**Background**

Job shops that trim and pierce formed sheet parts want to move a laser cutting head around the part instead of turning the part. They need a six-axis industrial robot arm on its own floor frame, delivered with the head fitted. The maker builds robots. It has a machine shop and buys its castings. It cannot grind gear teeth after hardening, and its boring heads reach only 100 mm.

**Goals**

- Payload 20 kg, tool included. Its centre of gravity may lie 120 mm beyond the tool face and 100 mm off that face's axis.
- Reach 1,811 mm from the first axis to the wrist centre.
- Axis speeds from base to tool: 195, 175, 180, 360, 360 and 550°/s.
- First axis: at least 300° of travel. With the head fitted, the fifth axis swings 80° each way and the tool turns 240° each way.
- Return to a taught point within 0.1 mm.
- Follow a sheet that is up to 35 mm out of flat.
- Withstand 600 N at the tool face in an emergency stop, and hold position when power fails.

**Constraints**

- Arm, frame and head together weigh at most 360 kg.
- The frame covers at most 1.15 x 1.1 m and may be anchored to concrete.
- The tool face follows ISO 9409-1-63-4-M6.
- Two 6 mm hoses and two 6.2 mm cables come from the floor to the head. They must not catch on the workpiece or its clamps.
- The supply is 200 V from a separate cabinet, with an average draw of 1 kW.
- Cutting dust and splashes: IP54.
- 1,500 a year. Works cost is at most €15,000 without cabinet and cutting head.

---

**What 20 kg asks at each axis**

I number the axes J1 to J6 from the floor. The payload weighs 196 N. Its centre of gravity lies up to 242 mm from the wrist centre (220 mm along the tool axis, 100 mm across), so J4 carries 47 N m and J6 carries 20 N m. J6 is driven through a shaft on the J5 axis, so its torque also bears on the J5 drive: with the load out to one side, that makes 43 + 20 = 63 N m.

I split the reach into 150 mm from J1 to J2, a 790 mm lower arm, and a forearm that lies 250 mm above J3 and runs 835 mm to the wrist: 150 + 790 + √(250² + 835²) = 1,811 mm. At worst the payload is 1.11 m from J3 and 1.90 m from J2, which makes 218 and 373 N m before the arm's own weight. Everything above J2 is therefore aluminium where it can be. Below J2, weight costs the drives little, and iron is stiff and cheap.

**Where the hoses go**

A solid wrist with the lines strapped outside is simpler, but the loop sweeps around the head and catches on clamps. I take the lines through the forearm and out of the middle of the tool face.

The usual way to drive such a wrist is from motors behind the elbow, through nested tubes. The J4 spindle has a 50 mm bore. Two more tubes, each with a 3 mm wall and 1 mm of air, would leave 34 mm. So I put the J5 and J6 motors inside the forearm, beside the passage, and keep the 50 mm. The price is a wrist body held on one side only, by a 55 x 120 x 15 crossed roller bearing, and a mitre pair that turns the J6 drive through a right angle. Acetal liners in the wrist and the tool adapter narrow the passage there to 45 mm and keep the hoses off turning metal.

For J3, a parallel link would keep its motor low, but a link limits how far the elbow folds. I set the motor on the J3 axis and get 285° of travel.

**Drives**

J1 to J3 see the large moments and use bought cycloidal reducers with their own main bearings. J1 needs a hole for the harness, so its motor stands off centre and drives a hollow reducer through a 24 to 86 gear pair: 36 x 86/24 = 129 to 1.

The wrist axes use 60 to 2 hypoid sets behind spur gears. We cannot grind teeth, so I buy the hypoid and mitre gears as lapped pairs. We hob and carburise the spur gears and leave their flanks as hardened. A tenth of a module of backlash covers the distortion, and the 30 to 1 stage behind it divides that play.

| Axis | Motor | Ratio | Rated N m | Payload N m | Speed available / needed, °/s |
|---|---|---|---|---|---|
| J1 | 2.5 kW | 129 | 930 | none (vertical) | 233 / 195 |
| J2 | 2.5 kW | 161 | 1,160 | 373 | 186 / 175 |
| J3 | 1 kW | 141 | 412 | 218 | 213 / 180 |
| J4 | 0.5 kW | 76 | 64 | 47 | 471 / 360 |
| J5 | 0.5 kW | 82 | 66 | 63 | 440 / 360 |
| J6 | 0.5 kW | 38 | 29 | 20 | 943 / 550 |

J3 is the tightest. I estimate 180 N m for the elbow, forearm and wrist themselves with the forearm level, and some 195 at their worst angle. With the payload, that uses up the whole 412 N m.

Cost decides the wrist motors. With 20 of its 29 N m in use, J6 could do with a somewhat smaller one, but a single motor, pinion, bearing nut and hypoid ratio for three axes gives batches of 4,500; only the J4 motor's plug cap differs. Every motor has a spring-applied brake, so the arm holds when power fails.

**Castings**

Pressure die tools for parts up to a metre long would not pay at 1,500 a year, and weldments would need too much labour. The structural parts are sand castings with 1 in 50 draft: grey iron for the base, ductile iron for the turret, A356-T6 for the arms, elbow and wrist. Only the shoulder and elbow covers, with thin walls all round, go into gravity dies.

The lower arm is a closed box with 14 mm walls. At its upper core hole it is about 125 x 89 mm, with a section modulus near 150,000 mm³. J2's full peak of 3,000 N m there would give 20 MPa. The forearm's neck is 88 mm across, with a 60 mm bore at its root. An emergency stop puts 600 N x 0.748 m = 449 N m on it, about 9 MPa nominal, and an R18 blend leads that into the forearm's walls.

The boring-head limit shows at the reducers. Their seats in the iron castings are 180 to 200 mm across and are ground. The 136 mm J3 seat is in aluminium, so it is milled, and each piece has to be gauged.

**Frame**

The frame is 60 mm square tube, 1,008 x 950 mm. The whole robot's weight resists tipping with 326 x 9.81 x 0.475 = 1,520 N m, only half of J2's peak, so it must be anchored. Across 780 mm between anchors, 3,000 N m asks 1.9 kN from each of two. The seat for the base is faced after welding, because welding moves it.

**Overruns**

J1 turns 340°, which leaves little room for a fixed stop. A 25 mm pin in the turret meets a narrow steel horn on the base at 171.5° each way. A rigid stop would pass the blow into the castings, so the horn bends. I estimate that it yields at 39 kN and gives 26 mm, about 1,010 J against the 950 J of a full overrun. A 6% margin between estimates is too thin, so I count a safe stop at J1 as missed. A horn that takes more has to be worked out together with the pin, screws and castings, which must bear its harder blow, and then proved at full speed and load. J3 has a soft 20 mm pin on the same principle, which must be checked again once its stronger drive is chosen. Horn or pin is replaced once an overrun has bent it.

**Cables and hoses**

The arm's harness rises through a 62 mm tube in J1, with 520 mm free to take the twist. It loops over J2 and J3 in loose cloth sleeves and enters the J4 spindle from behind. Motor power runs in separate fine-stranded cores, since a jacketed cable would resist twisting.

The tool's lines follow the arm on the outside up to the elbow. A bell-mouthed clamp on the turret takes their pull. Their two cables end at a plug in the forearm's mouth, and loose cores go on through the wrist.

**The head**

The arm could follow the sheet itself, but that means moving the whole arm for each ripple. A bought 40 mm slide moves only about 2 kg.

**Assembly and service**

Base, J1 reducer, turret, lower arm and elbow go together in that order. The wrist is built on the bench, where each hypoid and mitre gear gets a shim ground to measure, and then slides onto the forearm's dowels. The harness is drawn in from the open base, motor plugs first; clamps, gland and boot close round it afterwards. A hatch in the forearm reaches the wrist motors' plugs.

**Check against the brief**

The model below doesn't yet have the stronger J1 horn, the stronger J3 drive, the covers over the lines or a sealed plug for the tool's cables. These four hold up its release.

- Payload: missed at J3, which has nothing in hand at the worst pose (413 N m against 412). A stronger drive has to be sized after weighing, and the elbow and lower arm fitted to it; its own weight falls on J2. J2 has 787 N m left for the arm's own weight, which I still have to confirm by weighing. J5 has only 3 N m left for the wrist body; if that weighs more, J5 needs a stronger drive too.
- Reach: met, 1,811 mm.
- Speeds: met with the drives as drawn; the new J3 drive must still give 180°/s. J5's motion also turns the J6 gearing. With J5 at 360°/s in the unfavourable direction, a 42-tooth wheel would leave J6 about 269°/s, so its wheel has 28 teeth: 36,000 x 22/28/30 - 360 = 583°/s. The price is a rated torque of 29 N m instead of 44, and 0.02 mm more play.
- Travel: met for J1 and J5; for the tool's 240° each way, met only while J4 stays within 30° of zero. J1 has 340°. With the head on, J5 is held to 95° each way, where the slide's motor nears the forearm, and J4 plus J6 to 270° each way for the lines' sake. Does the buyer need the tool's full turn with J4 farther over?
- 0.1 mm repeatability: missed where a point is approached from opposite sides, otherwise to be tested. On a reversal the J6 gears alone leave about 0.15 mm at the nozzle, and J1's spur pair 0.2/86/36 x 1,811 = 0.12 mm at full reach. Small holes will show it. So the controller brings each axis to a taught point from the same side, which costs a little time. Inside a hole the axes reverse as they cut, so there the play stays, and test cuts must show the smallest hole that comes out true.
- Sheet following: met, 40 mm of stroke for 35.
- 600 N: low stress at the forearm's neck; the whole arm is to be tested. Holding without power: brakes on all axes, to be tested.
- Mass: not shown. I estimate 326 kg of the 360 allowed, but the stronger horn and J3 drive and the covers must fit into the other 34 kg. Their weights have to be added up and the finished robot put on the scales. Floor area: met, 1,008 x 950 mm of 1,150 x 1,100.
- Tool face: bolt circle, dowel and 80 mm rim are standard, but the passage replaces the 40 mm centring recess. Tools that centre on the recess need an adapter. Missed on that point. Will the buyer accept centring on the rim?
- Lines clear of the work: missed. They run inside the forearm and the wrist body, but the hoses' slack between the two and the loops beside the head lie outside. Those can catch, so they need smooth covers, a flexible one at the wrist. Their shape has to be worked out over the whole travel of J5 and J6; J5 may lose a few degrees.
- 200 V: met. 1 kW average: to be tested.
- IP54: missed at the plug in the forearm's open mouth, which carries 200 V and has no seal. It needs a sealed pair or housing. The rest is to be tested. The joints have lip seals and O-rings, but the shoulder cover is vented, so the motors under it rely on their own sealing.
- Cost: not costed. The shared wrist parts, sand castings and unground spur gears serve it, but every part has to be priced against the €15,000 before release.

design.py (build123d, millimetres) builds the pieces and their assembly, and ends with product, the parts list, where each made piece names the folder of its shop programs. Its other words: bodies: what moves as one, the first standing still; joins: how the copies of a body hold; joints: a tree, each at 0 in the pose drawn; stops: copies that meet at the end of a range; couples: gears, screws, belts and cables; order: each copy with the way it comes from, and how far; show: about six seconds of the product at work; stands: false if it is held, hung or bolted down; mounted: what a wall, door or bench holds; yearly: how many are made in a year; spec: the ratings, loads, sizes and flows of such a product; drives: what moves each axis; tools: tool points with their payload; harnesses: wires and cables with their ends, holds and runs, cut to length. Part 1 of 6:

FILE: design.py
"""Six-axis hollow-wrist robot arm, 20 kg payload, 1811 mm reach, on a floor frame, with a laser cutting head."""

import math
from collections import namedtuple
from functools import cache

from build123d import *


# ---------------------------------------------------------------- directions, patterns and machined features
WAYS = {"+X": (1, 0, 0), "-X": (-1, 0, 0), "+Y": (0, 1, 0), "-Y": (0, -1, 0), "+Z": (0, 0, 1), "-Z": (0, 0, -1)}
PITCH = {3: 0.5, 4: 0.7, 5: 0.8, 6: 1, 8: 1.25, 10: 1.5, 12: 1.75, 16: 2}  # ISO 261
CLEAR = {3: 3.4, 4: 4.5, 5: 5.5, 6: 6.6, 8: 9, 10: 11, 12: 13.5, 16: 18}  # ISO 273
HEAD = {3: 5.5, 4: 7, 5: 8.5, 6: 10, 8: 13, 10: 16, 12: 18, 16: 24}  # ISO 4762
SOCKET = {3: 2.5, 4: 3, 5: 4, 6: 5, 8: 6, 10: 8, 12: 10, 16: 14}
SUNK_HEAD = 13.44  # ISO 10642 M6
ORIGIN = (0, 0, 0)

# kind: "hole", "thread", "pocket", "ream", "bore", "seat" (bored, with a lead-in) or "groove" (for an O-ring, d its middle); way: out of the face on which the points lie
Cut = namedtuple("Cut", "name kind way points d depth pitch", defaults=[None])
LEAD_IN = 0.5
SEAL_LEAD = math.tan(math.radians(20))  # slope of the cones over which a seal's lip or an O-ring is pushed
TAP_RUN_OUT = 2.5  # pitches of core hole under a thread
SLIP, PILOT, WIDE_SLIP = 0.04, 0.02, 0.15  # off a spigot's diameter; off one that lines up a reducer, motor or bearing (H7/h6); off one that only clamps
DRAFT, BLEND = 1 / 50, 4  # of the castings: slope of their sides away from the parting; radius in their inside corners
SHUT_OFF = 1 / 19  # slope of a notch's edges, on which the halves of a die shut


def point(axis, level, u, v):
    """A point at level along the axis; u and v are the other two coordinates, in the order x, y, z."""
    return {"X": (level, u, v), "Y": (u, level, v), "Z": (u, v, level)}[axis[-1]]


def on(axis, level, places):
    return [point(axis, level, *p) for p in places]


def polar(radius, angle, centre=(0, 0)):
    return centre[0] + radius * math.cos(math.radians(angle)), centre[1] + radius * math.sin(math.radians(angle))


def circle(d, count, first=0, centre=(0, 0), without=()):
    return [polar(d / 2, first + 360 * k / count, centre) for k in range(count) if k not in without]


def grid(us, vs):
    return [(u, v) for u in us for v in vs]


def spoke(radii, width, angle, centre=(0, 0)):
    """The corners of a bar that points away from the centre."""
    return [polar(v, angle + 90, polar(u, angle, centre)) for u, v in zip((*radii, *radii[::-1]), (-width / 2, -width / 2, width / 2, width / 2))]


def heading(a, b):
    return math.degrees(math.atan2(b[1] - a[1], b[0] - a[0]))


def vector(way):
    return Vector(WAYS[way] if isinstance(way, str) else way)


def at(origin, way, turn=0):
    """The place of a round piece: its z along way, its x turned from the first of the other two axes."""
    if not isinstance(way, str):
        return Plane(origin, z_dir=way).location
    return Plane(origin, point(way, 0, *polar(1, turn)), WAYS[way]).location


# ---------------------------------------------------------------- axes
J2_AT = (150, 525)  # forward of J1, above the foot
LOWER_ARM, ELBOW_RISE, FOREARM, WRIST = 790, 250, 835, 100
POSE = {"J1": -32, "J2": -32, "J3": -67, "J4": 76, "J5": 10, "J6": -36}  # from lower arm upright, forearm level
# The controller keeps the arm clear of frame and turret. With this tool it holds J5 within 95 degrees each way and, for the twist
# of the tool's lines, the sum of J4 and J6 within 270.
LIMITS = {"J1": (-170, 170), "J2": (-100, 160), "J3": (-85, 200), "J4": (-200, 200), "J5": (-180, 180), "J6": (-450, 450)}
OVERRUN = 1.5  # degrees from a limit of J1 or J3 to its mechanical stop
# Both stops take an overrun by bending mild steel, which is then renewed. At full speed and load, J1 brings 950 J and J3 150 J:
# the horn of J1 yields at 2100 N m (39 kN) and gives way by 26 mm, the pin of J3 at 560 N m (22 kN) by 8 mm.
# That leaves J1 only 6% in hand, which is too little: it still needs a stronger horn. J3's pin must be checked again with its stronger drive.
J1_DOG, J3_PIN = (25, 55, 38), (20, 90, 48)  # diameter, length, and how far it is pressed in

# ---------------------------------------------------------------- floor frame
TUBE, TUBE_WALL, TUBE_R = 60, 4, 6
FRAME_X, FRAME_Y = 1008, 950
RUNG = (FRAME_X - 4 * TUBE) / 3
RUNG_Y = 145
PAD, PAD_T = 110, 15
SEAT_X, SEAT_Y, SEAT_T, SEAT_EDGE = 350, 360, 20, 0.5
TUBE_Z, FRAME_TOP = PAD_T + TUBE / 2, PAD_T + TUBE

FLOOR = Location()
L0 = Pos(0, 0, FRAME_TOP + SEAT_T) * Rot(0, 0, -90)  # base: x forward, y to the robot's left
L1 = L0 * Rot(0, 0, POSE["J1"])  # turret
L2 = L1 * Pos(J2_AT[0], 0, J2_AT[1]) * Rot(0, POSE["J2"], 0)  # lower arm, along z
L3 = L2 * Pos(0, 0, LOWER_ARM) * Rot(0, -POSE["J3"], 0)  # elbow
L4 = L3 * Pos(0, 0, ELBOW_RISE) * Rot(POSE["J4"], 0, 0)  # forearm, along x
L5 = L4 * Pos(FOREARM, 0, 0) * Rot(0, POSE["J5"], 0)  # wrist body
L6 = L5 * Pos(WRIST, 0, 0) * Rot(POSE["J6"], 0, 0)  # flange; the beam runs toward -z

# ---------------------------------------------------------------- bought drives
Motor = namedtuple("Motor", "size flange stator brake cap spigot spigot_h holes screw shaft shaft_l key key_depth end_screw plug")
LARGE = Motor(130, 12, 150, 45, 40, 110, 5, 145, 8, 22, 48, 6, 2.8, 8, 23)  # J1, J2
MEDIUM = Motor(90, 10, 120, 38, 32, 80, 4, 100, 6, 16, 36, 5, 2.3, 6, 17)  # J3
SMALL = Motor(60, 7, 82, 27, 26, 50, 2.5, 70, 5, 9, 29.5, 3, 1.4, 4, 12)  # J4 to J6
SOCKET_H = 8

# z = 0 on the case's mounting face, z toward the output; body: the case's two spigots; face: the carrier's; play: of the case in its seat
Reducer = namedtuple("Reducer", "d flange body back front holes count screw carrier face out_holes out_count out_screw gear motor motor_z play")
J2_UNIT = Reducer(250, 24, 200, 26, 52, 226, 16, 10, 160, 60, 124, 12, 12, 40, LARGE, -49, PILOT)
J3_UNIT = Reducer(176, 18, 136, 20, 31, 157, 12, 8, 110, 38, 84, 9, 10, 28, MEDIUM, -38, SLIP)
CORD, GROOVE_W, FACE_GROOVE_W, GROOVE_D = 2, 2.8, 3, 1.6  # O-rings, squeezed by a fifth
PORT_RING, ROOT_RING, NOSE_RING = 58, 81, 132  # middles of the O-rings between faces
CARRIER_RINGS = {"Inner carrier": 117, "Outer carrier": 172}  # on both sides of the J1 carrier's screws, whose holes come down from the grease
SMALL_DOWEL, DOWEL, LARGE_DOWEL = (4, 10, 6), (6, 16, 10), (10, 24, 14)  # ISO 8734: diameter, length, and how far it is pressed in
DOWEL_PLAY = 0.02  # one hole is reamed this much under, the other over
GASKET_T, GASKET_SET = 2, 1.4  # closed-cell foam, free and squeezed

# bore, outside, width
CENTRE_BEARING, PINION_BEARING, SHAFT_BEARING, MITRE_BEARING = (80, 100, 10), (15, 35, 26), (8, 16, 5), (30, 47, 23)
LID_BEARING = (40, 62, 12)  # 6908, outboard of the J6 ring
NEEDLES = (22, 28, 16)  # HK2216, next to the hypoid pinions' heads
CUP_PRESS = 0.04  # off their seats in aluminium
J4_BEARING, J5_BEARING, J6_BEARING = (80, 120, 16), (55, 120, 15), (70, 100, 13)
TUBE_SEAL, J2_SEAL, J3_SEAL = (70, 90, 7), (40, 62, 7), (28, 40, 7)
NOSE_SEAL, TAIL_SEAL, WRIST_SEAL, SLEEVE_SEAL = (100, 120, 12), (60, 80, 8), (80, 95, 8), (55, 68, 8)
NIP, END_FLOAT = 0.1, 0.2  # a clamped bearing ring stands proud of its seat; play along the J5 drive shaft
FLOAT = 1  # room behind the outer ring of a floating bearing, which slides in its seat (G6)
JOURNAL, CENTRE_JOURNAL = SHAFT_BEARING[0] + 0.005, CENTRE_BEARING[0] + 0.015  # k5
PASSAGE = 50  # through forearm and flange

# gears
J1_MODULE, J1_PINION_TEETH, CENTRE_TEETH = 2, 24, 86
MODULE, PINION_TEETH, J4_TEETH, J6_TEETH = 1, 22, 56, 28  # J6 must keep its speed while J5 turns its gearing
J5_FIRST_TEETH, J5_SHAFT_TEETH, J5_TEETH = 30, 20, 40
# The flanks stay as hardened, for want of a gear grinder. A tenth of a module in each mesh takes up the quench's distortion;
# the last stage divides it by 30 or 36, which leaves about a minute of arc at the wrist and a quarter at J1
BACKLASH = 0.05  # modules off each tooth
WHEEL_W, WHEEL_BORE, WHEEL_HUB, SHORT_HUB, LONG_HUB = 9, 10, 20, 9, 21
WHEEL_WASHER, NUT_ROOM = (8.4, 18, 2.5), (20, 3.5)  # under the pinion's nut; the recess that clears it
PINION_Z = (5, 19, 30)  # hub, teeth, end: from the motor's flange
J1_PINION_Z = (8, 30, 50)
HYPOID_RATIO, HYPOID_OFFSET, HYPOID_RIM, HYPOID_RISE = 30, 24, (40, 54), 17  # rise: pinion's axis above the ring's seat, shim included
HYPOID_STARTS, HYPOID_LEAD, HYPOID_FLANK, HYPOID_ADDENDUM, HYPOID_DEDENDUM = 2, 6, 25, 0.9, 1.1  # left-handed
HYPOID_HEAD, HYPOID_TOE_R, HYPOID_TAPER = (32, 50), 7, 1 / 8  # the pinion's toe and heel before the ring's axis, and its pitch cone
HYPOID_EASE, HYPOID_PHASE = 0.09, -23  # the ring's gaps are wider by this, which leaves 0.01 of backlash; degrees from a gap to the run-in of a start
MITRE_MODULE, MITRE_TEETH, MITRE_TOE, MITRE_BACKLASH = 2, 44, 38, 0.0025  # lapped: 0.01 mm in the mesh
MITRE_R = MITRE_MODULE * MITRE_TEETH / 2
NUT_D, NUT_PITCH, NUT_H, NUT_AF = 36, 1.5, 8, 24  # 80 N m on the hexagon give 11 kN, against 5.9 of peak thrust, and 45 MPa on the thread's flanks
LOCK_SCREW = (5, 10)  # its brass tip bears on the nut's thread
SHIM = 1  # each hypoid and mitre gear sits on a shim, which is ground to measure (0.7 to 1.3) for its mounting distance and backlash

# ---------------------------------------------------------------- base
FOOT, FOOT_T, FOOT_HOLES = 343, 22, grid((-145, 145), (-145, 145))
BASE_R, BASE_TOP_R, BASE_SHOULDER, BASE_TOP, BASE_FLAT, BASE_WALL, BASE_DECK = 178, 148, 240, 254, 168, 20, 224
PANEL_X, PANEL_T, PANEL_Y, PANEL_Z, BOX_WALL = -215, 2.5, 112, (21, 188), 14
BOX_CEILING = PANEL_Z[1] + 3 - BOX_WALL
FOOT_DOWELS = [(155, 115), (-155, -115)]
PANEL_HOLES = grid((-104, 0, 104), (29, 180)) + grid((-104, 104), (104.5,))
POWER_AT, SIGNAL_AT, BATTERY_AT, AIR_INLET = (-72, 108), (-12, 108), (52, 108), (52, 47)
POWER_SOCKET, SIGNAL_SOCKET, BATTERY_HOLES = 103, 70, [(0, -40), (0, 40)]  # hole pitch of the housings, sizes 16 B and 6 B
BOARD, BOARD_HOLES, STANDOFF = (76, 110, 1.6), grid((-33, 33), (-50, 50)), 15
ENCODER_PLUGS, SIGNAL_PLUG, BATTERY_PLUG = grid((-12, 12), (-16, 2, 20)), (0, -38), (-12, 42)
BAR_X, BAR_Z, LOCK_WASHER, LUG_T = (-71, -55), 114, (5.3, 10, 0.6), 0.8  # the bar across the base
BASE_CLIP, BASE_BRACKET_Y, BASE_BRACKET_HOLES = (-90, 20, 62), (12, 42), grid((19, 35), (BAR_Z,))
EARTH_BAR, EARTH_Y, EARTH_PITCH = (9, 76, 12), -54, 7
EARTH_HOLES = grid((EARTH_Y - 32, EARTH_Y + 32), (BAR_Z,))


def shifted(places, by):
    return [(u + by[0], v + by[1]) for u, v in places]


# ---------------------------------------------------------------- J1 but for the case
J1_D, J1_BODY, J1_CARRIER, J1_SLEEVE = 250, 200, 180, 92
CARRIER_Z, CASE_Z, DECK_Z, CARRIER_TOP = 250, 256, 311, 317
CARRIER_HOLES, TUBE_HOLES, CENTRE_HOLES = circle(146, 9), circle(86, 4, 45), circle(98, 6)
CABLE_TUBE_BORE, CABLE_TUBE_FLANGE = 62, 98
CENTRE_Z, CENTRE_W, CENTRE_BEARING_Z, TUBE_SEAL_Z, J1_MOTOR_Z = 334, 16, 358, 376, 382
J1_ANGLE = 112
J1_MOTOR = polar(J1_MODULE * (J1_PINION_TEETH + CENTRE_TEETH) / 2, J1_ANGLE)
REAR_HOLES, FRONT_HOLES = [polar(113, 157 + 15 * k) for k in range(10)], [polar(113, 26.5 + 13.5 * k) for k in range(4)]  # all open from above
DECK_HOLES = REAR_HOLES + FRONT_HOLES
DECK_DOWEL, CARRIER_DOWEL = [polar(113, J1_ANGLE + 210)], circle(146, 1, 20)
J1_STOP_R, STOP_BLOCK_X, STOP_BLOCK_HALF, STOP_SEAT_Z, STOP_FOOT_Z, HORN_ROOT, HORN_R = 142, (-157, -127), 70, 210, 240, 26, 5
STOP_BLOCK_HOLES = grid((-J1_STOP_R,), (-50, 50))

# ---------------------------------------------------------------- turret and its cover
DECK_R, DECK_TOP, DECK_SEAT, SPOT_FACE = 148, 335, 333, 22
J2_CASE_Y, UPRIGHT_Y, HUB_R = -90, -52, 128
J2_MOTOR_Y = J2_CASE_Y - J2_UNIT.motor_z
J2_MARK, J3_MARK = 160, 180  # angles of the zero marks
CHIN, NOSE_LOW, NOSE_HIGH, BROW = (160, DECK_Z), (278, 486), (278, 578), (246, 614)  # the front, seen from the side
HOOD_WALL, COVER_WALL, SEAM_GAP = 8, 5, 2
TURRET_PARTING, OUTLINE_Y = -59, 56  # hood and cover narrow from the parting; their outlines hold at OUTLINE_Y
SEAM = [(36, 700), (36, 546), (59, 487), (92, 380), (92, 290)]  # y, z
COVER_FLOOR, COVER_BACK, COVER_TOP, COVER_KNEE, COVER_Y = 374, -130, 646, 206, 260
COVER_SIDE = [(202.5, COVER_FLOOR), NOSE_LOW, NOSE_HIGH, BROW, (52, BROW[1]), (22, COVER_TOP), (-100, COVER_TOP), (COVER_BACK, 612), (COVER_BACK, COVER_FLOOR)]
COVER_END = [(186, 418), (240, 498), (240, 556), (218, 580), (38, 580), (10, 592), (-70, 592), (-92, 568), (-92, 418)]
SLANT = heading(CHIN, NOSE_LOW)
COVER_SCREWS = [(point("Y", y, *polar(DRAFT * (OUTLINE_Y - y), out, place)), tuple(Vector(point("Y", DRAFT, *polar(1, out))).normalized()))
                for y, place, out in ((56, (NOSE_LOW[0], 541), 0), (92, polar(-54, SLANT, NOSE_LOW), SLANT - 90), (54, (J2_AT[0], BROW[1]), 90))]
COVER_VENT = (-75, 52, COVER_TOP + 0.5)
SKIRTS = [([(CHIN[0] - 2, SEAM[-1][0]), (34, 146), (34, SEAM[-1][0] - 20), (CHIN[0] - 2, SEAM[-1][0] - 20)], 370), ([(140, J2_CASE_Y + 3), (45, -143), (45, -70), (140, -70)], 362)]  # outline, top
EYEBOLT_AT = (192, -45, 652)  # lifts the turret alone
# three M12 eyes (340 kg each) lift the robot: folded to J2 -45 and J3 -85, its centre of gravity lies between them
LIFTING_POINTS = [(108, -45, 649), *on("Z", 352, [polar(137, angle) for angle in (170, 210)])]
TURRET_BLANK = (204, J2_CASE_Y + 3, 398)
COLLAR_D, COLLAR_TOP, BOOT_TOP, BOOT_NECK, BOOT_WALL = 82, 392, 420, 20, 2
BAND_Z, BAND_T, BAND_EAR = (384, 391), 0.6, (4, 6)  # the boot's clamp
BUFFER_R, BUFFER_D, BUFFER_H, BUFFER_Y, BUFFER_STUD = 190, 44, 36, -92, (16, 24)
RISER_CLIP, TURRET_CLIP, LEDGE_TOP = (12, -20, 436), (-76, -146, 322), 346
GUIDE_AT, GUIDE_LEAN, GUIDE_HOLES = (40, -226, 326), 10, grid((-22, 6), (-150,))  # the clamp that takes the pull of the tool's lines
BELL_R, BELL_ANGLE, BELL_WALL = 48, 38, 2.5  # its bell mouths keep the lines to their bend radius
J1_PLUG, J1_OUTLET, J2_OUTLET = (-76, -12, 374), (-J1_D / 2, 0, CASE_Z + 12), (68, UPRIGHT_Y + 1, J2_AT[1])  # for grease

# ---------------------------------------------------------------- lower arm
ARM_Y, ARM_WALL, ARM_OUT, ARM_IN, ARM_PARTING, ARM_EDGE = -116, 14, -228, -105, -162, 11
# seen along the axes, at each y: the radii of the two hubs, and the half widths that the beam's flanks would have there
ARM_ROWS = [(ARM_OUT - 2, 101, 79, 78, 52), (ARM_PARTING, 127, 92, 84, 57), (ARM_IN + 3, 125.5, 90.5, 82.5, 55.5)]
ARM_FLARES = (330, 260)  # the radii on which the flanks run into the hubs
# seen from the front (y, z): up the outer side and down the inner one
ARM_SIDE, ARM_SWEEP = [(-207, -300), (-207, 72), (ARM_OUT, 118), (ARM_OUT, 730), (-178, 822), (-178, 1050),
                       (-124, 1050), (-124, 740), (-141, 580), (-136, 480), (ARM_IN, 220), (ARM_IN, -300)], 50
J2_FACE_Y, J2_BOLT_Y = J2_CASE_Y - J2_UNIT.face, -172
J3_CASE_Y, TOP_HUB_Y, TOP_HUB_R = -114, -134, ARM_ROWS[1][2]
J3_FACE_Y, J3_BOLT_Y, J3_MOTOR_Y = J3_CASE_Y - J3_UNIT.face, -170, J3_CASE_Y - J3_UNIT.motor_z
J3_AT = (0, LOWER_ARM)
J3_STOP_R, J3_PIN_ANGLE, J3_PIN_Y, J3_LUG_W, J3_LUG_Y = 110, 255, -148, 26, (-122, -86)  # a pin in the arm meets two lugs of the elbow
J3_PIN_AT = polar(J3_STOP_R, J3_PIN_ANGLE, J3_AT)
J3_STOP_SPREAD = math.degrees(math.asin((J3_LUG_W + J3_PIN[0]) / 2 / J3_STOP_R)) + OVERRUN
J3_STOP_ANGLES = [J3_PIN_ANGLE - limit + side * J3_STOP_SPREAD for limit, side in zip(LIMITS["J3"], (1, -1))]
CORE_HOLES, CORE_HOLE_D = (300, 540), 42
DUCT_Z, DUCT_HALF, DUCT_Y, SHEET = (178, 660), 40, (-256, -230), 1.5
DUCT_SCREW_Y, DUCT_SCREW_Z = -241, (220, 618)
BOSS_Y, ARM_CLIP, POST_CLIP = -231, (-7, 140), (-1, -262, 752)
POST_T, POST_Z, POST_FOOT, POST_HOLES = 3, (672, 718, 762), 28, grid((-18,), (682, 708))

# ---------------------------------------------------------------- elbow and J4
HEAD_AF, NOSE_AF, HEAD_X, NOSE_X, ELBOW_WALL = 200, 166, (62, 164), 212, 8
J4_AT = (0, ELBOW_RISE)
NOSE_HOLES, NOSE_SEAT_X, TAIL_X, TAIL_BOSS = circle(152, 12, 0, J4_AT), 181, 58, 92
J4_BEARING_X, J4_LIP, ROOT_X = 145, 12, 187
SPINDLE_HOLES = circle(70, 12, 15)
J4_PINION = (J4_BEARING_X - HYPOID_RISE, HYPOID_OFFSET)
J4_ANGLE = 108
J4_MOTOR = polar(MODULE * (PINION_TEETH + J4_TEETH) / 2, J4_ANGLE, J4_PINION)
PLATE_T = 12
J4_MOTOR_Z, NECK_Z, J4_PINION_Z, J4_NEEDLE_Z = 72, 114, 136, 170
SNOUT_D, SNOUT_TOP = 38, J4_NEEDLE_Z + NEEDLES[2] + 0.5  # carries the needle bearing
CASE_X, CASE_Y, NECK_Y, CARTRIDGE, CARTRIDGE_TOP = (66, 164), (-20, 122), 88, 46, J4_PINION_Z + 4
NECK_PAD = [(CASE_X[0], CASE_Y[0]), (CASE_X[1], CASE_Y[0]), (CASE_X[1], NECK_Y - 3), (CASE_X[0], NECK_Y - 3)]
CASE_HOLES, CASE_LID_HOLES, CASE_DOWELS = grid((75, 155), (-11, 76)), grid((75, 155), (112,)), [(75, 10), (155, 94)]
J3_HUB_Y, J3_HUB_R, J3_OUTLET = -84, 90, (0, -57)
# the cover over both motors: x, z and radius of its corners at the knee, and the corners of its end
ELBOW_COVER_Y, ELBOW_COVER_KNEE, ELBOW_COVER_TOP, ELBOW_COVER_WALL, ELBOW_COVER_EDGE = 156, 118, 76, 4, 8
ELBOW_COVER_CROWN = 6  # the end wall, through which the sides are fed as they freeze
ELBOW_COVER_SIDE = [(168, -82, 16), (168, ELBOW_COVER_TOP, 10), (36, ELBOW_COVER_TOP, 8), (26, 159, 16), (-94, 43, 80), (-94, -30, 80), (-38, -86, 80)]
ELBOW_COVER_END = [(167, -80), (167, ELBOW_COVER_TOP - 1), (35, ELBOW_COVER_TOP - 1), (25.5, 154), (-70, 52), (-70, -16), (-20, -64)]
ELBOW_COVER_RIM = [(-150, J3_HUB_Y + SEAM_GAP), (50, J3_HUB_Y + SEAM_GAP), (110, -52), (215, -52)]  # x, y; the harness enters before the hub
# notches for the neck and the gear case: from x to x, floor, and the y at which they end
ELBOW_COVER_NOTCHES = [((-160, 100), 55, 42), ((46, 225), J4_MOTOR_Z - 1.5, CASE_Y[1] + SEAM_GAP)]
SHELF_X, SHELF_Z = (10, HEAD_X[0] - 2), (62, 70)


def on_elbow_cover(side, along, y):
    """The place of a screw on that side of the cover, and the way out."""
    a, b = ELBOW_COVER_SIDE[side - 1], ELBOW_COVER_SIDE[side]
    out = heading(a, b) - 90
    return point("Y", y, *polar(DRAFT * (ELBOW_COVER_KNEE - y), out, polar(along, out + 90, a))), tuple(Vector(point("Y", DRAFT, *polar(1, out))).normalized())


HUB_SCREWS = [on_elbow_cover(side, along, J3_HUB_Y + 15) for side, along in ((0, 50), (6, 40))]
SHELF_SCREW = (18, 72)
ELBOW_COVER_SCREWS = [*HUB_SCREWS, (point("Y", ELBOW_COVER_Y, *SHELF_SCREW), WAYS["+Y"])]
RAILS, RAIL_HOLES, RAIL_TOP = (-25, 25), (76, 118), ELBOW_RISE + HEAD_AF / 2 + 5
OIL_PLUG_X, OIL_PLUG_Z, AIR_AT = 142, RAIL_TOP - 1.5, (140, 48)
CAP_AT, CAP_HOLE = (76, 46), 22  # for the socket of a user's signals
SIGHT_AT, SIGHT_Y, SIGHT_THREAD, CASE_BLANK = (122, ELBOW_RISE + 10), HEAD_AF / 2 + 5, (16, 1.5), (140, CASE_Y[1], 95)
ELBOW_DRAIN, CASE_DRAIN = (112, -62, NECK_Z + 4), (134, 4, J4_MOTOR_Z)
NECK_BOX_Y, NECK_FLOOR, NECK_WALL, NECK_WINDOW, NECK_WINDOW_D = (-104, 40), 54, 10, (27, 113), 36  # the closed box between hub and head
NECK_RIB = (124, (138, 156))  # its front end; from and to
NECK_BACK = [(HEAD_X[0] + 6, 202), (-72, 65)]  # x, z
NECK_ROUND, NECK_RECESS = 24, ([(-16, 94), (96, 94), (110, 128), (72, 176)], 7)  # on its outer side: radius of the back's edge; outline and depth
ELBOW_CLIP, NAPE_CLIP = (118, -33, 60), (HEAD_X[0], 66, 164)
TAIL_CLIP, TAIL_BRACKET_HOLES = (20, -2, 239), grid((-62,), (208, 222))

# ---------------------------------------------------------------- forearm
FOREARM_WALL, MOUTH_X, FLOOR_Y, FLOOR_X, JOINT_X = 5, 638, -32, 414, 678
ROOT_BLEND = 18  # inside the nose, it carries the neck's moment out to the forearm's walls
# x; then y and half height of the crown, the shoulder, the hip and the keel
FOREARM_ROWS = [(214, 64, 26, 26, 64, -26, 64, -64, 26), (266, 64, 24, 24, 67, -32, 67, -70, 29), (400, 62, 27, 21, 75, -76, 75, -106, 47),
                (520, 62, 29, 20, 75, -100, 75, -126, 50), (630, 62, 30, 20, 74, -112, 74, -140, 48), (JOINT_X, 62, 30, 20, 74, -112, 74, -140, 48)]
JOINT_OUTLINE = [(FLOOR_Y, 74), (-112, 74), (-140, 48), (-140, -48), (-112, -74), (FLOOR_Y, -74)]
JOINT_HOLES, JOINT_DOWELS = [(-41, -66), (-41, 66), (-133, -45), (-133, 45)], [(-40, -22), (-130, 26)]
HATCH_X, HATCH_Y, HATCH = 478, -134, (132, 84, 2)
HATCH_HOLES = grid((-59, 0, 59), (-35, 35))
BULKHEAD_X, GLAND_AT, GLAND_THREAD, GLAND_STUD, GLAND_H = (FLOOR_X, FLOOR_X + 8), (-74, 0), (25, 1.5), 9, 18  # shuts the motor bay
MOUTH_HOLES, MOUTH_PAD_Y = grid((668,), (-56, 0, 56)), FLOOR_Y + 2

# ---------------------------------------------------------------- wrist but for its outside
HOUSING_X, HOUSING_STEP_X, CHAMBER_X, WRIST_PINION_X, WRIST_NEEDLE_X = JOINT_X + PLATE_T, 716, 720, 754, 758
WRIST_DOWELS, WRIST_PLATE_HOLES, WRIST_PLATE_SEAT = grid((-41,), (-45, 45)), [(-41, 0), (-133, 8)], JOINT_X + 4.5
HOUSING_Y, HOUSING_R, HOUSING_PARTING, HOUSING_KEEL, J5_AT = (-126, -62), 68, -108, (-141, 49), (FOREARM, 0)
J5_BEARING_Y, J5_MARK = -72, 270
J5_RING_Y = J5_BEARING_Y - J5_BEARING[2]
MITRE_BEARING_Y = -61
J6_RING_Y, J6_HUB_Y = HOUSING_Y[0], MITRE_BEARING_Y - MITRE_BEARING[2] - SHIM  # the J6 ring faces the J5 ring, and both pinions lie between them
J5_PINION, J6_PINION = (J5_RING_Y - HYPOID_RISE, HYPOID_OFFSET), (J6_RING_Y + HYPOID_RISE, -HYPOID_OFFSET)  # y, z
J5_SHAFT = polar(MODULE * (J5_SHAFT_TEETH + J5_TEETH) / 2, 71, J5_PINION)
J5_MOTOR = polar(MODULE * (PINION_TEETH + J5_FIRST_TEETH) / 2, -54, J5_SHAFT)
J6_MOTOR = polar(MODULE * (PINION_TEETH + J6_TEETH) / 2, -18, J6_PINION)
J5_OUTER_HOLES, J5_INNER_HOLES, LID_HOLES, LID_T = circle(105, 8, 22.5), circle(65, 8), circle(128, 6), 5
LID_PORTS = [polar(47, angle) for angle in (30, 270)]  # oil level and drain; with the forearm level, a third of the bath stays air for the warm oil to expand into
BODY_R, BODY_Y, BODY_X, BODY_SPIGOT = 61, (-54, -29), (24, 79), 98
HUB_HOLES, HUB_DOWELS, RETAINER_HOLES = circle(110, 12, without=(0,)), circle(110, 2, 105), circle(110, 6, 30)
MITRE_BACK, MITRE_HOLES, MITRE_DOWELS = 48, circle(44, 6, 30), circle(44, 1)
J6_SHAFT_END, J6_RING_SEAT, J6_RING_HOLES, J6_RING_DOWELS = 108, 116.5, circle(19, 6, without=(0,)), circle(19, 1)
RETAINER_X = BODY_X[1] + NIP
J6_BEARING_X, FLANGE_X, RETAINER_T = RETAINER_X - J6_BEARING[2], 69, 13
FLANGE_HOLES, FLANGE_DOWELS = circle(61, 8, 22.5), circle(61, 2)
TOOL_HOLES, TOOL_DOWEL = circle(63, 4, 45), circle(63, 1, 270)  # ISO 9409-1-63-4-M6, centred on its 80 mm rim; the passage takes the place of its 40 mm recess
SPIGOT_L, SPIGOT_RING = 5, 2.3  # of lid and hub; from the shoulder to the O-ring

# ---------------------------------------------------------------- tool
TOOL_Y, ADAPTER_X, ADAPTER_Y, ADAPTER_Z = 62, (-5, 10), (-46, 92), 64
SLIDE_HOLES, SLIDE_DOWELS, ADAPTER_CLIPS = grid((46, 78), (-55, 55)), grid((TOOL_Y,), (-55, 55)), on("X", ADAPTER_X[1], grid((-2, -39), (54,)))
SLIDE_W, SLIDE_X, SLIDE_Z, SLIDE_MOTOR_Z, STROKE = 60, 50, (-108, 122), 258, 40
CARRIAGE_X, CARRIAGE_Z, HEAD_PLATE_T = 58, (-56, 24), 10
CARRIAGE_HOLES, HEAD_HOLES = grid((TOOL_Y - 40, TOOL_Y + 40), (-46, 14)), grid((TOOL_Y - 24, TOOL_Y + 24), (-40, 8))
BEAM_X, BLOCK_W, BLOCK_Z, BARREL_Z, INLET_Z, TIP_Z = 94, 66, (-78, 34), (62, 110), 150, -184
AMPLIFIER_AT, VALVE_AT = (28, TOOL_Y + SLIDE_W / 2, 12), (28, TOOL_Y + SLIDE_W / 2, -54)
FITTING_HOLES, FITTING_FOOT = grid((8,), (-19, 19)), 4
HEAD_EARTH_AT, HEAD_LOCK_WASHER = (CARRIAGE_X + HEAD_PLATE_T, TOOL_Y + 40, -4), (4.3, 8, 0.5)


def motor_holes(m, centre=(0, 0), turn=0):
    return circle(m.holes, 4, 45 + turn, centre)


def case_dowel(u, centre=(0, 0)):
    return circle(u.holes, 1, 180 / u.count, centre)


def carrier_dowel(u, centre=(0, 0)):
    return circle(u.out_holes, 1, 180 / u.out_count, centre)


def motor_pad(m, centre=(0, 0), turn=0):
    return circle((m.size + (2 if m is LARGE else -6)) * math.sqrt(2), 4, 45 + turn, centre)


# ---------------------------------------------------------------- features
SUB = Mode.SUBTRACT


def outline(axis, level, corners, r=0):
    """A sketch square to the axis, its corners rounded, but for the flat ridges of parting lines."""
    face = Face(Wire.make_polygon(on(axis, level, corners)))
    sharp = [p for a, p, b in zip(corners[-1:] + corners, corners, corners[1:] + corners[:1]) if 5 < (heading(a, p) - heading(p, b)) % 360 < 355]
    return face.fillet_2d(r, [face.vertices().sort_by_distance(p)[0] for p in on(axis, level, sharp)]) if r else face


def rectangle(us, vs):
    return [(us[0], vs[0]), (us[1], vs[0]), (us[1], vs[1]), (us[0], vs[1])]


def ridged(us, half):
    """A rectangle whose two upright sides have draft from the parting at v = 0."""
    return [(us[0], -half), (us[1], -half), (us[1] + DRAFT * half, 0), (us[1], half), (us[0], half), (us[0] - DRAFT * half, 0)]


def hexagon(across):
    return circle(across / math.cos(math.pi / 6), 6)


def octagon(across, centre=(0, 0)):
    return circle(across / math.cos(math.pi / 8), 8, 22.5, centre)


def inset(corners, by):
    """The same outline, each side moved inward."""
    pairs = list(zip(corners, corners[1:] + corners[:1]))
    hand = math.copysign(90, sum(a[0] * b[1] - a[1] * b[0] for a, b in pairs))
    normals = [polar(1, heading(a, b) + hand) for a, b in pairs]
    return [tuple(p[k] + by * (m[k] + n[k]) / (1 + m[0] * n[0] + m[1] * n[1]) for k in (0, 1))
            for p, m, n in zip(corners, normals[-1:] + normals, normals)]


def prism(axis, span, corners, r=0, mode=Mode.ADD):
    extrude(outline(axis, span[0], corners, r), span[1] - span[0], dir=WAYS["+" + axis], mode=mode)


def drafted(axis, span, corners, r=0, mode=Mode.ADD, parting=None, true_at=None):
    """A prism that narrows away from the parting, which is its first level unless given. The outline holds at the level true_at, or at the parting."""
    parting = span[0] if parting is None else parting
    levels = sorted({*span, *[parting] * (min(span) < parting < max(span))})
    spare = 0 if true_at is None else abs(true_at - parting)
    loft([outline(axis, level, inset(corners, DRAFT * (abs(level - parting) - spare)), r) for level in levels], ruled=True, mode=mode)


def cone(axis, span, d, places=((0, 0),), mode=Mode.ADD):
    """A cast boss or recess, d across at its second level, with draft toward its first."""
    for place in places:
        turned([(0, span[0]), (d + 2 * DRAFT * abs(span[1] - span[0]), span[0]), (d, span[1]), (0, span[1])], axis, place, mode)


def hollow(axis, span, corners, r, blend=BLEND):
    """Takes out a room that is rounded in all its corners."""
    with BuildPart() as room:
        prism(axis, span, corners, r)
        fillet([edge for end in room.faces().filter_by(Axis(ORIGIN, WAYS["+" + axis])) for edge in end.edges()], blend)
    add(room.part, mode=SUB)


def is_sharp(part, edge):
    normals = [face.normal_at(edge @ 0.5) for face in part.faces() if edge in face.edges()]
    return normals[0].get_angle(normals[-1]) > 45


def boss(axis, span, d, places=((0, 0),), mode=Mode.ADD):
    with Locations(*[at(p, "+" + axis) for p in on(axis, sum(span) / 2, places)]):
        Cylinder(d / 2, abs(span[1] - span[0]), mode=mode)


def turned(profile, axis="Z", centre=(0, 0), mode=Mode.ADD):
    """Revolves corners (diameter, level) or (diameter, level, fillet) about the axis."""
    corners = [Vector(point(axis, p[1], centre[0] + p[0] / 2, centre[1])) for p in profile]
    face = Face(Wire.make_polygon(corners))
    for corner, p in zip(corners, profile):
        if len(p) > 2:
            face = face.fillet_2d(p[2], [face.vertices().sort_by_distance(corner)[0]])
    revolve(face, Axis(point(axis, 0, *centre), WAYS["+" + axis]), mode=mode)


def steps(start, *lengths, bore=False):
    """The corners of a stepped shaft or bore, from (diameter, end) pairs, with a lead-in on each standing edge."""
    s, corners = 1 if bore else -1, []
    for k, (d, end) in enumerate(lengths):
        first, last = (not 0 <= j < len(lengths) or s * (lengths[j][0] - d) > 3 * LEAD_IN for j in (k - 1, k + 1))
        corners += [(d + 2 * s * LEAD_IN, start), (d, start + LEAD_IN)] if first else [(d, start)]
        corners += [(d, end - LEAD_IN), (d + 2 * s * LEAD_IN, end)] if last else [(d, end)]
        start = end
    return corners


def coned(corners, d, end, length):
    """The same corners, with a long cone for a seal in place of the lead-in of diameter d at that end."""
    k = min((k for k, p in enumerate(corners) if p[1] == end), key=lambda k: abs(corners[k][0] - d))
    way = 1 if k + 1 < len(corners) and corners[k + 1][0] == d else -1
    cone = {k: (round(d + math.copysign(2 * length * SEAL_LEAD, corners[k][0] - d), 1), end), k + way: (d, end + way * length)}
    return [cone.get(j, p) for j, p in enumerate(corners)]


def sleeve(outside, inside=None):
    turned(outside + (inside[::-1] if inside else [(0, outside[-1][1]), (0, outside[0][1])]))


@cache
def cutter(kind, d, depth, pitch):
    wall = [(d, 0), (d, -depth)]
    if kind == "seat":
        wall = [(d + 2 * LEAD_IN, 0), (d, -LEAD_IN), (d, -depth)]
    if kind == "thread":
        wall += [(core_hole(d, pitch), -depth), (core_hole(d, pitch), -depth - TAP_RUN_OUT * (pitch or PITCH[d]))]
    if kind == "ream":
        wall += [(reamer_pilot(d), -depth), (reamer_pilot(d), -depth - 1)]
    with BuildPart() as room:
        if kind == "groove":
            turned(rectangle((d - FACE_GROOVE_W, d + FACE_GROOVE_W), (-depth, 0)))
        else:
            sleeve(wall)
    return room.part


def core_hole(d, pitch=None):
    return {8: 6.8, 12: 10.2}.get(d, round(d - (pitch or PITCH[d]), 1))


def reamer_pilot(d):
    return round(d) - (0.2 if d < 13 else 0.25)


def machine(cuts):
    for cut in cuts:
        with Locations(*[at(p, cut.way) for p in cut.points]):
            add(cutter(cut.kind, cut.d, cut.depth, cut.pitch), mode=SUB)


def sunk(name, way, level, places, screw, seat, depth):
    """Counterbored holes for cap screws whose heads bear at seat."""
    return [Cut(name + " counterbores", "pocket", way, on(way, level, places), HEAD[screw] + 1 + (screw > 8), abs(level - seat)),
            Cut(name + " holes", "hole", way, on(way, seat, places), CLEAR[screw], depth - abs(level - seat))]


def dowel_holes(size, way, level, places, pressed=True, through=0):
    d, length, held = size
    depth = through or (held if pressed else length - held)
    return Cut("dowel holes", "ream", way, on(way, level, places), d + (-DOWEL_PLAY if pressed else DOWEL_PLAY), depth + 0.5)


def zero_mark(place, way):
    """Each joint has a dimple on both links. In line, they give its zero to well within one turn of the motor, and the encoder gives the rest."""
    return Cut("zero mark", "hole", tuple(vector(way)), [place], 2, 1)


def rim_mark(y, radius, angle, centre=(0, 0)):
    return zero_mark(point("Y", y, *polar(radius, angle, centre)), point("Y", 0, *polar(1, angle)))


def ring_groove(seat, z):
    """The groove in a spigot whose O-ring seals in that seat."""
    turned(rectangle((seat - 2 * GROOVE_D, seat + 1), (z - GROOVE_W / 2, z + GROOVE_W / 2)), mode=SUB)


def threads(cuts):
    return [{"male": False, "d": c.d, "pitch": c.pitch or PITCH[c.d], "from": list(p), "to": list(Vector(p) - vector(c.way) * c.depth)}
            for c in cuts if c.kind == "thread" for p in c.points]


PRESSURE = math.radians(20)


def half_gap(module, count, r, backlash=BACKLASH):
    """Half the angle between two involute flanks, at the radius r."""
    pitch = module * count / 2
    involute = lambda r: math.tan(a := math.acos(min(pitch * math.cos(PRESSURE) / r, 1))) - a
    return math.degrees((math.pi / 2 + backlash) / count + involute(r) - involute(pitch))


def teeth(module, count, span):
    """Cuts involute teeth in a blank, the first on +x."""
    pitch = module * count / 2
    base, root, tip = pitch * math.cos(PRESSURE), pitch - 1.25 * module, pitch + 1.2 * module
    half = lambda r: half_gap(module, count, r)
    foot = max(base, root + 0.3 * module)
    floor = half(foot) - math.degrees(0.22 * module / root)
    edges = [Edge.make_line(polar(r, -a), polar(r, a)) for r, a in ((root, floor), (tip, half(tip)))]
    for side in (1, -1):
        flank = [polar(r, side * half(r)) for r in (foot, pitch, tip)]
        knee = polar(root + 0.25 * module, side * (half(foot) - math.degrees(0.02 * module / root)))
        edges += [Edge.make_line(polar(root, side * floor), knee), Edge.make_line(knee, flank[0]), Edge.make_three_point_arc(*flank)]
    gap = Solid.extrude(Pos(0, 0, span[0]) * Face(Wire(edges)), (0, 0, span[1] - span[0]))
    with PolarLocations(0, count, 180 / count):
        add(gap, mode=SUB)


def keyway(bore, width, depth, span):  # DIN 6885
    prism("Z", span, rectangle((0, bore / 2 + depth), (-width / 2, width / 2)), mode=SUB)


def key(shaft, width, depth, span):
    prism("X", (shaft / 4, shaft / 2 + depth - 0.3), rectangle((0.01 - width / 2, width / 2 - 0.01), span), width / 3)


def fold(axis, span, corner, inward, leg, t=SHEET):
    """A flange of sheet: the bend at the outer corner (u, v), and a leg that ends at corner + leg."""
    length = math.hypot(*leg)
    place = lambda a, b: (corner[0] + inward[0] * a + leg[0] * b / length, corner[1] + inward[1] * a + leg[1] * b / length)
    face = outline(axis, span[0], [place(*p) for p in ((0, 0), (3 * t, 0), (3 * t, t), (t, t), (t, length), (0, length))])
    for k, r in ((0, 2 * t), (t, t)):
        face = face.fillet_2d(r, [face.vertices().sort_by_distance(point(axis, span[0], *place(k, k)))[0]])
    extrude(face, span[1] - span[0], dir=WAYS["+" + axis])


# ---------------------------------------------------------------- floor frame
def frame_tube(length, mitred=False):
    section = rectangle((-TUBE / 2, TUBE / 2), (-TUBE / 2, TUBE / 2))
    with BuildPart() as tube:
        prism("X", (-length / 2, length / 2), section, TUBE_R)
        prism("X", (-length / 2, length / 2), inset(section, TUBE_WALL), TUBE_R - TUBE_WALL, SUB)
        for s in (1, -1) if mitred else ():
            prism("Z", (-TUBE, TUBE), [(s * (length / 2 + 1), -TUBE / 2 - 1), (s * (length / 2 + 1), TUBE / 2 + 1), (s * (length / 2 - TUBE - 1), TUBE / 2 + 1)], mode=SUB)
    return tube.part


def make_frame_rail():
    return frame_tube(FRAME_X, mitred=True)


def make_frame_side():
    return frame_tube(FRAME_Y, mitred=True)


def make_frame_bearer():
    return frame_tube(FRAME_Y - 2 * TUBE)


def make_frame_rung():
    return frame_tube(RUNG)


PAD_OUTLINE, SEAT_OUTLINE, PLATE_R = rectangle((-PAD / 2, PAD / 2), (-PAD / 2, PAD / 2)), rectangle((-SEAT_X / 2, SEAT_X / 2), (-SEAT_Y / 2, SEAT_Y / 2)), 5
ANCHOR_AT = (30, 30)
SEAT_CUTS = [Cut("base threads", "thread", (0, 0, 1), on("Z", SEAT_T, FOOT_HOLES), 16, SEAT_T), dowel_holes(LARGE_DOWEL, "+Z", SEAT_T, FOOT_DOWELS)]


def make_frame_pad():
    with BuildPart() as pad:
        prism("Z", (0, PAD_T), PAD_OUTLINE, PLATE_R)
        boss("Z", (0, PAD_T), CLEAR[16], [ANCHOR_AT], SUB)
    return pad.part


def make_frame_seat():
    with BuildPart() as seat:
        prism("Z", (0, SEAT_T), SEAT_OUTLINE, PLATE_R)
        chamfer(seat.edges().filter_by(Plane.XY), SEAT_EDGE)
        machine(SEAT_CUTS)
    return seat.part


# ---------------------------------------------------------------- base
def base_cone(wall):
    """The cone with its four flats, less wall all round."""
    square = lambda half: rectangle((-half, half), (-half, half))
    profile = [(2 * BASE_R + 20, 0), (2 * BASE_R + 20, FOOT_T), (2 * BASE_R, FOOT_T, 8), (2 * BASE_TOP_R, BASE_SHOULDER, 8), (J1_D - 10, BASE_SHOULDER + 9), (0, BASE_SHOULDER + 9)]
    if wall:
        profile = [(2 * (BASE_R + 3 - wall), 0), (2 * (BASE_TOP_R + 2 - wall), BASE_DECK, 12), (0, BASE_DECK)]
    with BuildPart() as body:
        turned([(0, 0), *profile])
        loft([outline("Z", -1, square(BASE_FLAT + 1 - wall)), outline("Z", BASE_TOP, square(BASE_FLAT - 16 - wall))], mode=Mode.INTERSECT)
    return body.part


BOX_OUTLINE, WINDOW_RIM = rectangle((-PANEL_Y - 3, PANEL_Y + 3), (PANEL_Z[0] - 3, PANEL_Z[1] + 3)), 20
BOX_SIDES = [(-PANEL_Y - 7, FOOT_T - 11), (PANEL_Y + 7, FOOT_T - 11), *BOX_OUTLINE[2:]]
STOP_STEP_X = STOP_BLOCK_X[1] + 1
STOP_PAD = rectangle((STOP_BLOCK_X[0] - 8, STOP_STEP_X + 17), (-STOP_BLOCK_HALF - 6, STOP_BLOCK_HALF + 6))

@cache
def base_casting():
    with BuildPart() as base:
        drafted("Z", (0, FOOT_T), rectangle((-FOOT / 2, FOOT / 2), (-FOOT / 2, FOOT / 2)), 14)
        fillet(base.edges().group_by(Axis.Z)[-1], 2)
        add(base_cone(0))
        cone("Z", (BASE_SHOULDER, BASE_TOP), J1_CARRIER + 24)
        prism("X", (PANEL_X, -60), BOX_SIDES, 10)  # connector box
        add(base_cone(BASE_WALL), mode=SUB)
        hollow("X", (PANEL_X + BOX_WALL, -60), inset(BOX_OUTLINE, BOX_WALL), 8)
        drafted("Z", (BOX_CEILING, BASE_SHOULDER - 4), STOP_PAD, 6)  # backs the step on which the J1 stop stands
        prism("Y", (-FOOT / 2, FOOT / 2), [(PANEL_X, STOP_SEAT_Z), (STOP_STEP_X, STOP_SEAT_Z), (STOP_STEP_X + 1, BASE_TOP), (PANEL_X, BASE_TOP)], mode=SUB)
        drafted("X", (PANEL_X, PANEL_X + BOX_WALL), inset(BOX_OUTLINE, WINDOW_RIM), 8, SUB, true_at=PANEL_X + BOX_WALL)
        prism("Y", (-149, 149), rectangle(BAR_X, (BAR_Z - 10, BAR_Z + 10)), 3)  # its screws face the connector box's window
    return base.part


BASE_CUTS = [
    Cut("carrier seat", "seat", "+Z", [(0, 0, BASE_TOP)], J1_CARRIER, BASE_TOP - CARRIER_Z),
    Cut("cable way", "pocket", "+Z", [(0, 0, CARRIER_Z)], CABLE_TUBE_FLANGE + 4, CARRIER_Z - BASE_DECK + 1),
    Cut("carrier threads", "thread", "+Z", on("Z", CARRIER_Z, CARRIER_HOLES), 12, CARRIER_Z - BASE_DECK),
    *[Cut("O-ring groove", "groove", "+Z", [(0, 0, CARRIER_Z)], middle, GROOVE_D) for middle in CARRIER_RINGS.values()],
    Cut("foot holes", "hole", (0, 0, -1), on("Z", 0, FOOT_HOLES), CLEAR[16], FOOT_T),
    Cut("panel threads", "thread", "-X", on("X", PANEL_X, PANEL_HOLES), 5, 10),
    Cut("bracket and earth threads", "thread", (-1, 0, 0), on("X", BAR_X[0], BASE_BRACKET_HOLES + EARTH_HOLES), 5, BAR_X[1] - BAR_X[0]),
    Cut("stop block threads", "thread", "+Z", on("Z", STOP_SEAT_Z, STOP_BLOCK_HOLES), 16, STOP_SEAT_Z - BOX_CEILING),
    dowel_holes(LARGE_DOWEL, "+Z", CARRIER_Z, CARRIER_DOWEL)._replace(d=LARGE_DOWEL[0] - DOWEL_PLAY / 2),  # grey iron takes a lighter press
    dowel_holes(LARGE_DOWEL, "-Z", 0, FOOT_DOWELS, pressed=False),
]


def make_base():
    with BuildPart() as base:
        add(base_casting())
        machine(BASE_CUTS)
    return base.part


DOG_END = DECK_Z - J1_DOG[1] + J1_DOG[2]
HORN_HALF = round(J1_STOP_R * math.sin(math.radians(LIMITS["J1"][1] + OVERRUN)) - J1_DOG[0] / 2, 1)
STOP_BLOCK_SIDE = [(STOP_BLOCK_HALF, STOP_SEAT_Z), (STOP_BLOCK_HALF, STOP_FOOT_Z), (HORN_ROOT / 2, STOP_FOOT_Z), (HORN_HALF, DOG_END - 3), (HORN_HALF, DECK_Z - 2)]
STOP_BLOCK = STOP_BLOCK_SIDE + [(-y, z) for y, z in STOP_BLOCK_SIDE[::-1]]
STOP_BLOCK_CUTS = [Cut("screw holes", "hole", "-Z", on("Z", STOP_SEAT_Z, STOP_BLOCK_HOLES), CLEAR[16], STOP_FOOT_Z - STOP_SEAT_Z), zero_mark((STOP_BLOCK_X[0], 0, DECK_Z - 6), "-X")]


def make_j1_stop_block():
    with BuildPart() as block:
        prism("X", STOP_BLOCK_X, STOP_BLOCK)
        fillet([edge for edge in block.edges().filter_by(Axis.X) if edge.center().Z > STOP_SEAT_Z + 1], HORN_R)
        machine(STOP_BLOCK_CUTS)
    return block.part


BASE_BRACKET_END, BASE_BRACKET_TOP = BASE_CLIP[0] - 10, BAR_Z + 8


def make_base_bracket():  # holds the harness low, so that a long stretch of it takes the twist of J1
    x, y, z = BASE_CLIP
    with BuildPart() as bracket:
        prism("Z", (z, z + POST_T), rectangle((BASE_BRACKET_END, BAR_X[0] - 2 * POST_T), BASE_BRACKET_Y))
        fold("Y", BASE_BRACKET_Y, (BAR_X[0], z), (-1, 0), (0, BASE_BRACKET_TOP - z), POST_T)
        boss("Z", (z, z + POST_T), CLEAR[6], [(x, y)], SUB)
        boss("X", (BAR_X[0] - POST_T, BAR_X[0]), CLEAR[5], BASE_BRACKET_HOLES, SUB)
    return bracket.part


def socket_holes(pitch):
    return grid((-16, 16), (-pitch / 2, pitch / 2))


def socket_insert(pitch):
    return rectangle((-17, 17), (9.5 - pitch / 2, pitch / 2 - 9.5))


PANEL_OUTLINE = rectangle((-PANEL_Y, PANEL_Y), PANEL_Z)
PANEL_SOCKETS = [(POWER_SOCKET, POWER_AT), (SIGNAL_SOCKET, SIGNAL_AT)]
PANEL_WINDOWS = [shifted(inset(socket_insert(pitch), -0.5), p) for pitch, p in PANEL_SOCKETS]
BATTERY_LEAD = (BATTERY_AT[0] - 22, BATTERY_AT[1])
PANEL_BORES = [(CLEAR[5], PANEL_HOLES), (CLEAR[3], shifted(BOARD_HOLES, BATTERY_AT)), (12, [BATTERY_LEAD]), (CLEAR[8], [AIR_INLET]),
               (CLEAR[4], [hole for pitch, p in PANEL_SOCKETS for hole in shifted(socket_holes(pitch), p)] + shifted(BATTERY_HOLES, BATTERY_AT))]
Gasket = namedtuple("Gasket", "outline r window hole holes")
PANEL_GASKET = Gasket(PANEL_OUTLINE, PLATE_R, inset(BOX_OUTLINE, WINDOW_RIM), CLEAR[5], PANEL_HOLES)


def gasket(g):
    """It lies on z = 0, and the cover squeezes it."""
    with BuildPart() as sheet:
        prism("Z", (0, GASKET_T), g.outline, g.r)
        prism("Z", (0, GASKET_T), g.window, g.r, SUB)
        boss("Z", (0, GASKET_T), g.hole, g.holes, SUB)
    return sheet.part


def make_panel_gasket():
    return gasket(PANEL_GASKET)


def make_connector_panel():
    with BuildPart() as panel:
        prism("Z", (0, PANEL_T), PANEL_OUTLINE, PLATE_R)
        for window in PANEL_WINDOWS:
            prism("Z", (0, PANEL_T), window, 2, SUB)
        for d, places in PANEL_BORES:
            boss("Z", (0, PANEL_T), d, places, SUB)
    return panel.part


def make_junction_board():
    with BuildPart() as board:
        Box(*BOARD, align=(Align.CENTER, Align.CENTER, Align.MIN))
        boss("Z", (0, BOARD[2]), 3.2, BOARD_HOLES, SUB)
    return board.part


CABLE_TUBE_L = J1_MOTOR_Z + 3 - CARRIER_Z
CABLE_TUBE = coned(steps(-5, (CABLE_TUBE_FLANGE, 0), (TUBE_SEAL[0], CABLE_TUBE_L)), TUBE_SEAL[0], CABLE_TUBE_L, 5.5), steps(-5, (CABLE_TUBE_BORE, CABLE_TUBE_L), bore=True)
TUBE_GROOVE = (TUBE_SEAL[0], 12)
CABLE_TUBE_CUTS = [Cut("flange holes", "hole", "-Z", on("Z", -5, TUBE_HOLES), CLEAR[5], 5)]


def make_cable_tube():
    with BuildPart() as tube:
        sleeve(*CABLE_TUBE)
        ring_groove(*TUBE_GROOVE)
        machine(CABLE_TUBE_CUTS)
    return tube.part


# ---------------------------------------------------------------- spur gears
Gear = namedtuple("Gear", "module count span outside bore key")


def tip(module, count):
    return module * (count + 2)


def hubbed(module, count, hub, levels, bore, key_size):
    return Gear(module, count, levels[1:], steps(levels[0], (hub, levels[1]), (tip(module, count), levels[2])), bore, key_size)


WHEEL_KEY = (3, 1.4)
CENTRE_SEAT = CENTRE_BEARING_Z - CENTRE_Z
CENTRE_GEAR = Gear(J1_MODULE, CENTRE_TEETH, (0, CENTRE_W), steps(0, (tip(J1_MODULE, CENTRE_TEETH), CENTRE_W), (86, CENTRE_SEAT),
                                                                 (CENTRE_JOURNAL, CENTRE_SEAT + CENTRE_BEARING[2])), 73, None)
CENTRE_CUTS = [Cut("sleeve holes", "hole", "-Z", on("Z", 0, CENTRE_HOLES), CLEAR[5], CENTRE_W)]
J1_PINION_GEAR = hubbed(J1_MODULE, J1_PINION_TEETH, 38, J1_PINION_Z, LARGE.shaft, (LARGE.key, LARGE.key_depth))
MOTOR_PINION = hubbed(MODULE, PINION_TEETH, 17, PINION_Z, SMALL.shaft, (SMALL.key, SMALL.key_depth))
J4_WHEEL = hubbed(MODULE, J4_TEETH, WHEEL_HUB, (0, SHORT_HUB, SHORT_HUB + WHEEL_W), WHEEL_BORE, WHEEL_KEY)
J5_WHEEL = hubbed(MODULE, J5_TEETH, WHEEL_HUB, (0, SHORT_HUB, SHORT_HUB + WHEEL_W), WHEEL_BORE, WHEEL_KEY)
J6_WHEEL = hubbed(MODULE, J6_TEETH, WHEEL_HUB, (0, LONG_HUB, LONG_HUB + WHEEL_W), WHEEL_BORE, WHEEL_KEY)
FIRST_WHEEL = Gear(MODULE, J5_FIRST_TEETH, (0, WHEEL_W), steps(0, (tip(MODULE, J5_FIRST_TEETH), WHEEL_W)), 12, None)
FIRST_WHEEL_Z, PRESS = 8, 0.03
CHAMBER = CHAMBER_X - HOUSING_X
DRIVE_SHAFT = Gear(MODULE, J5_SHAFT_TEETH, (19.5, CHAMBER - 1),
                   steps(-SHAFT_BEARING[2], (JOURNAL, 0), (11, FIRST_WHEEL_Z), (FIRST_WHEEL.bore + PRESS, FIRST_WHEEL_Z + WHEEL_W), (15, 19.5),
                         (tip(MODULE, J5_SHAFT_TEETH), CHAMBER - 1), (11, CHAMBER), (JOURNAL, CHAMBER + SHAFT_BEARING[2])), 0, None)


def spur_gear(g, cuts=()):
    ends = g.outside[0][1], g.outside[-1][1]
    with BuildPart() as gear:
        sleeve(g.outside, g.bore and steps(ends[0], (g.bore, ends[1]), bore=True))
        if g.key:
            keyway(g.bore, *g.key, ends)
        machine(cuts)
        teeth(g.module, g.count, g.span)
    return gear.part


def make_centre_gear():
    return spur_gear(CENTRE_GEAR, CENTRE_CUTS)


def make_j1_pinion():
    return spur_gear(J1_PINION_GEAR)


@cache
def make_motor_pinion():
    return spur_gear(MOTOR_PINION)


def make_j4_wheel():
    return spur_gear(J4_WHEEL)


def make_j5_wheel():
    return spur_gear(J5_WHEEL)


def make_j6_wheel():
    return spur_gear(J6_WHEEL)


def make_j5_first_wheel():
    return spur_gear(FIRST_WHEEL)


def make_j5_drive_shaft():
    return spur_gear(DRIVE_SHAFT)


BEARING_NUT = ([(NUT_D - 2, 0), (NUT_D, 0.6), (NUT_D, NUT_H - 0.6), (NUT_D - 2, NUT_H)],
               steps(0, (NUT_AF, NUT_H - 1), (28.5, NUT_H), bore=True))  # the recess clears the bearing's cage


@cache
def make_bearing_nut():
    with BuildPart() as nut:
        sleeve(*BEARING_NUT)
        prism("Z", (0, NUT_H), hexagon(NUT_AF + 0.2), mode=SUB)
    return nut.part


# bore, outside, screw holes
PINION_SHIM, J6_SHAFT_SHIM, MITRE_BEARING_SHIM, HOLLOW_GEAR_SHIM = (28, 34.6, ()), (30.4, 37, ()), (40, 46.6, ()), (70.4, 78, ())
J4_RING_SHIM, J5_RING_SHIM = (60.4, 94, SPINDLE_HOLES), (55.4, 78, J5_INNER_HOLES)


def shim(bore, d, holes):
    with BuildPart() as ring:
        boss("Z", (0, SHIM), d)
        boss("Z", (0, SHIM), bore, mode=SUB)
        if holes:
            boss("Z", (0, SHIM), CLEAR[5], holes, SUB)
    return ring.part
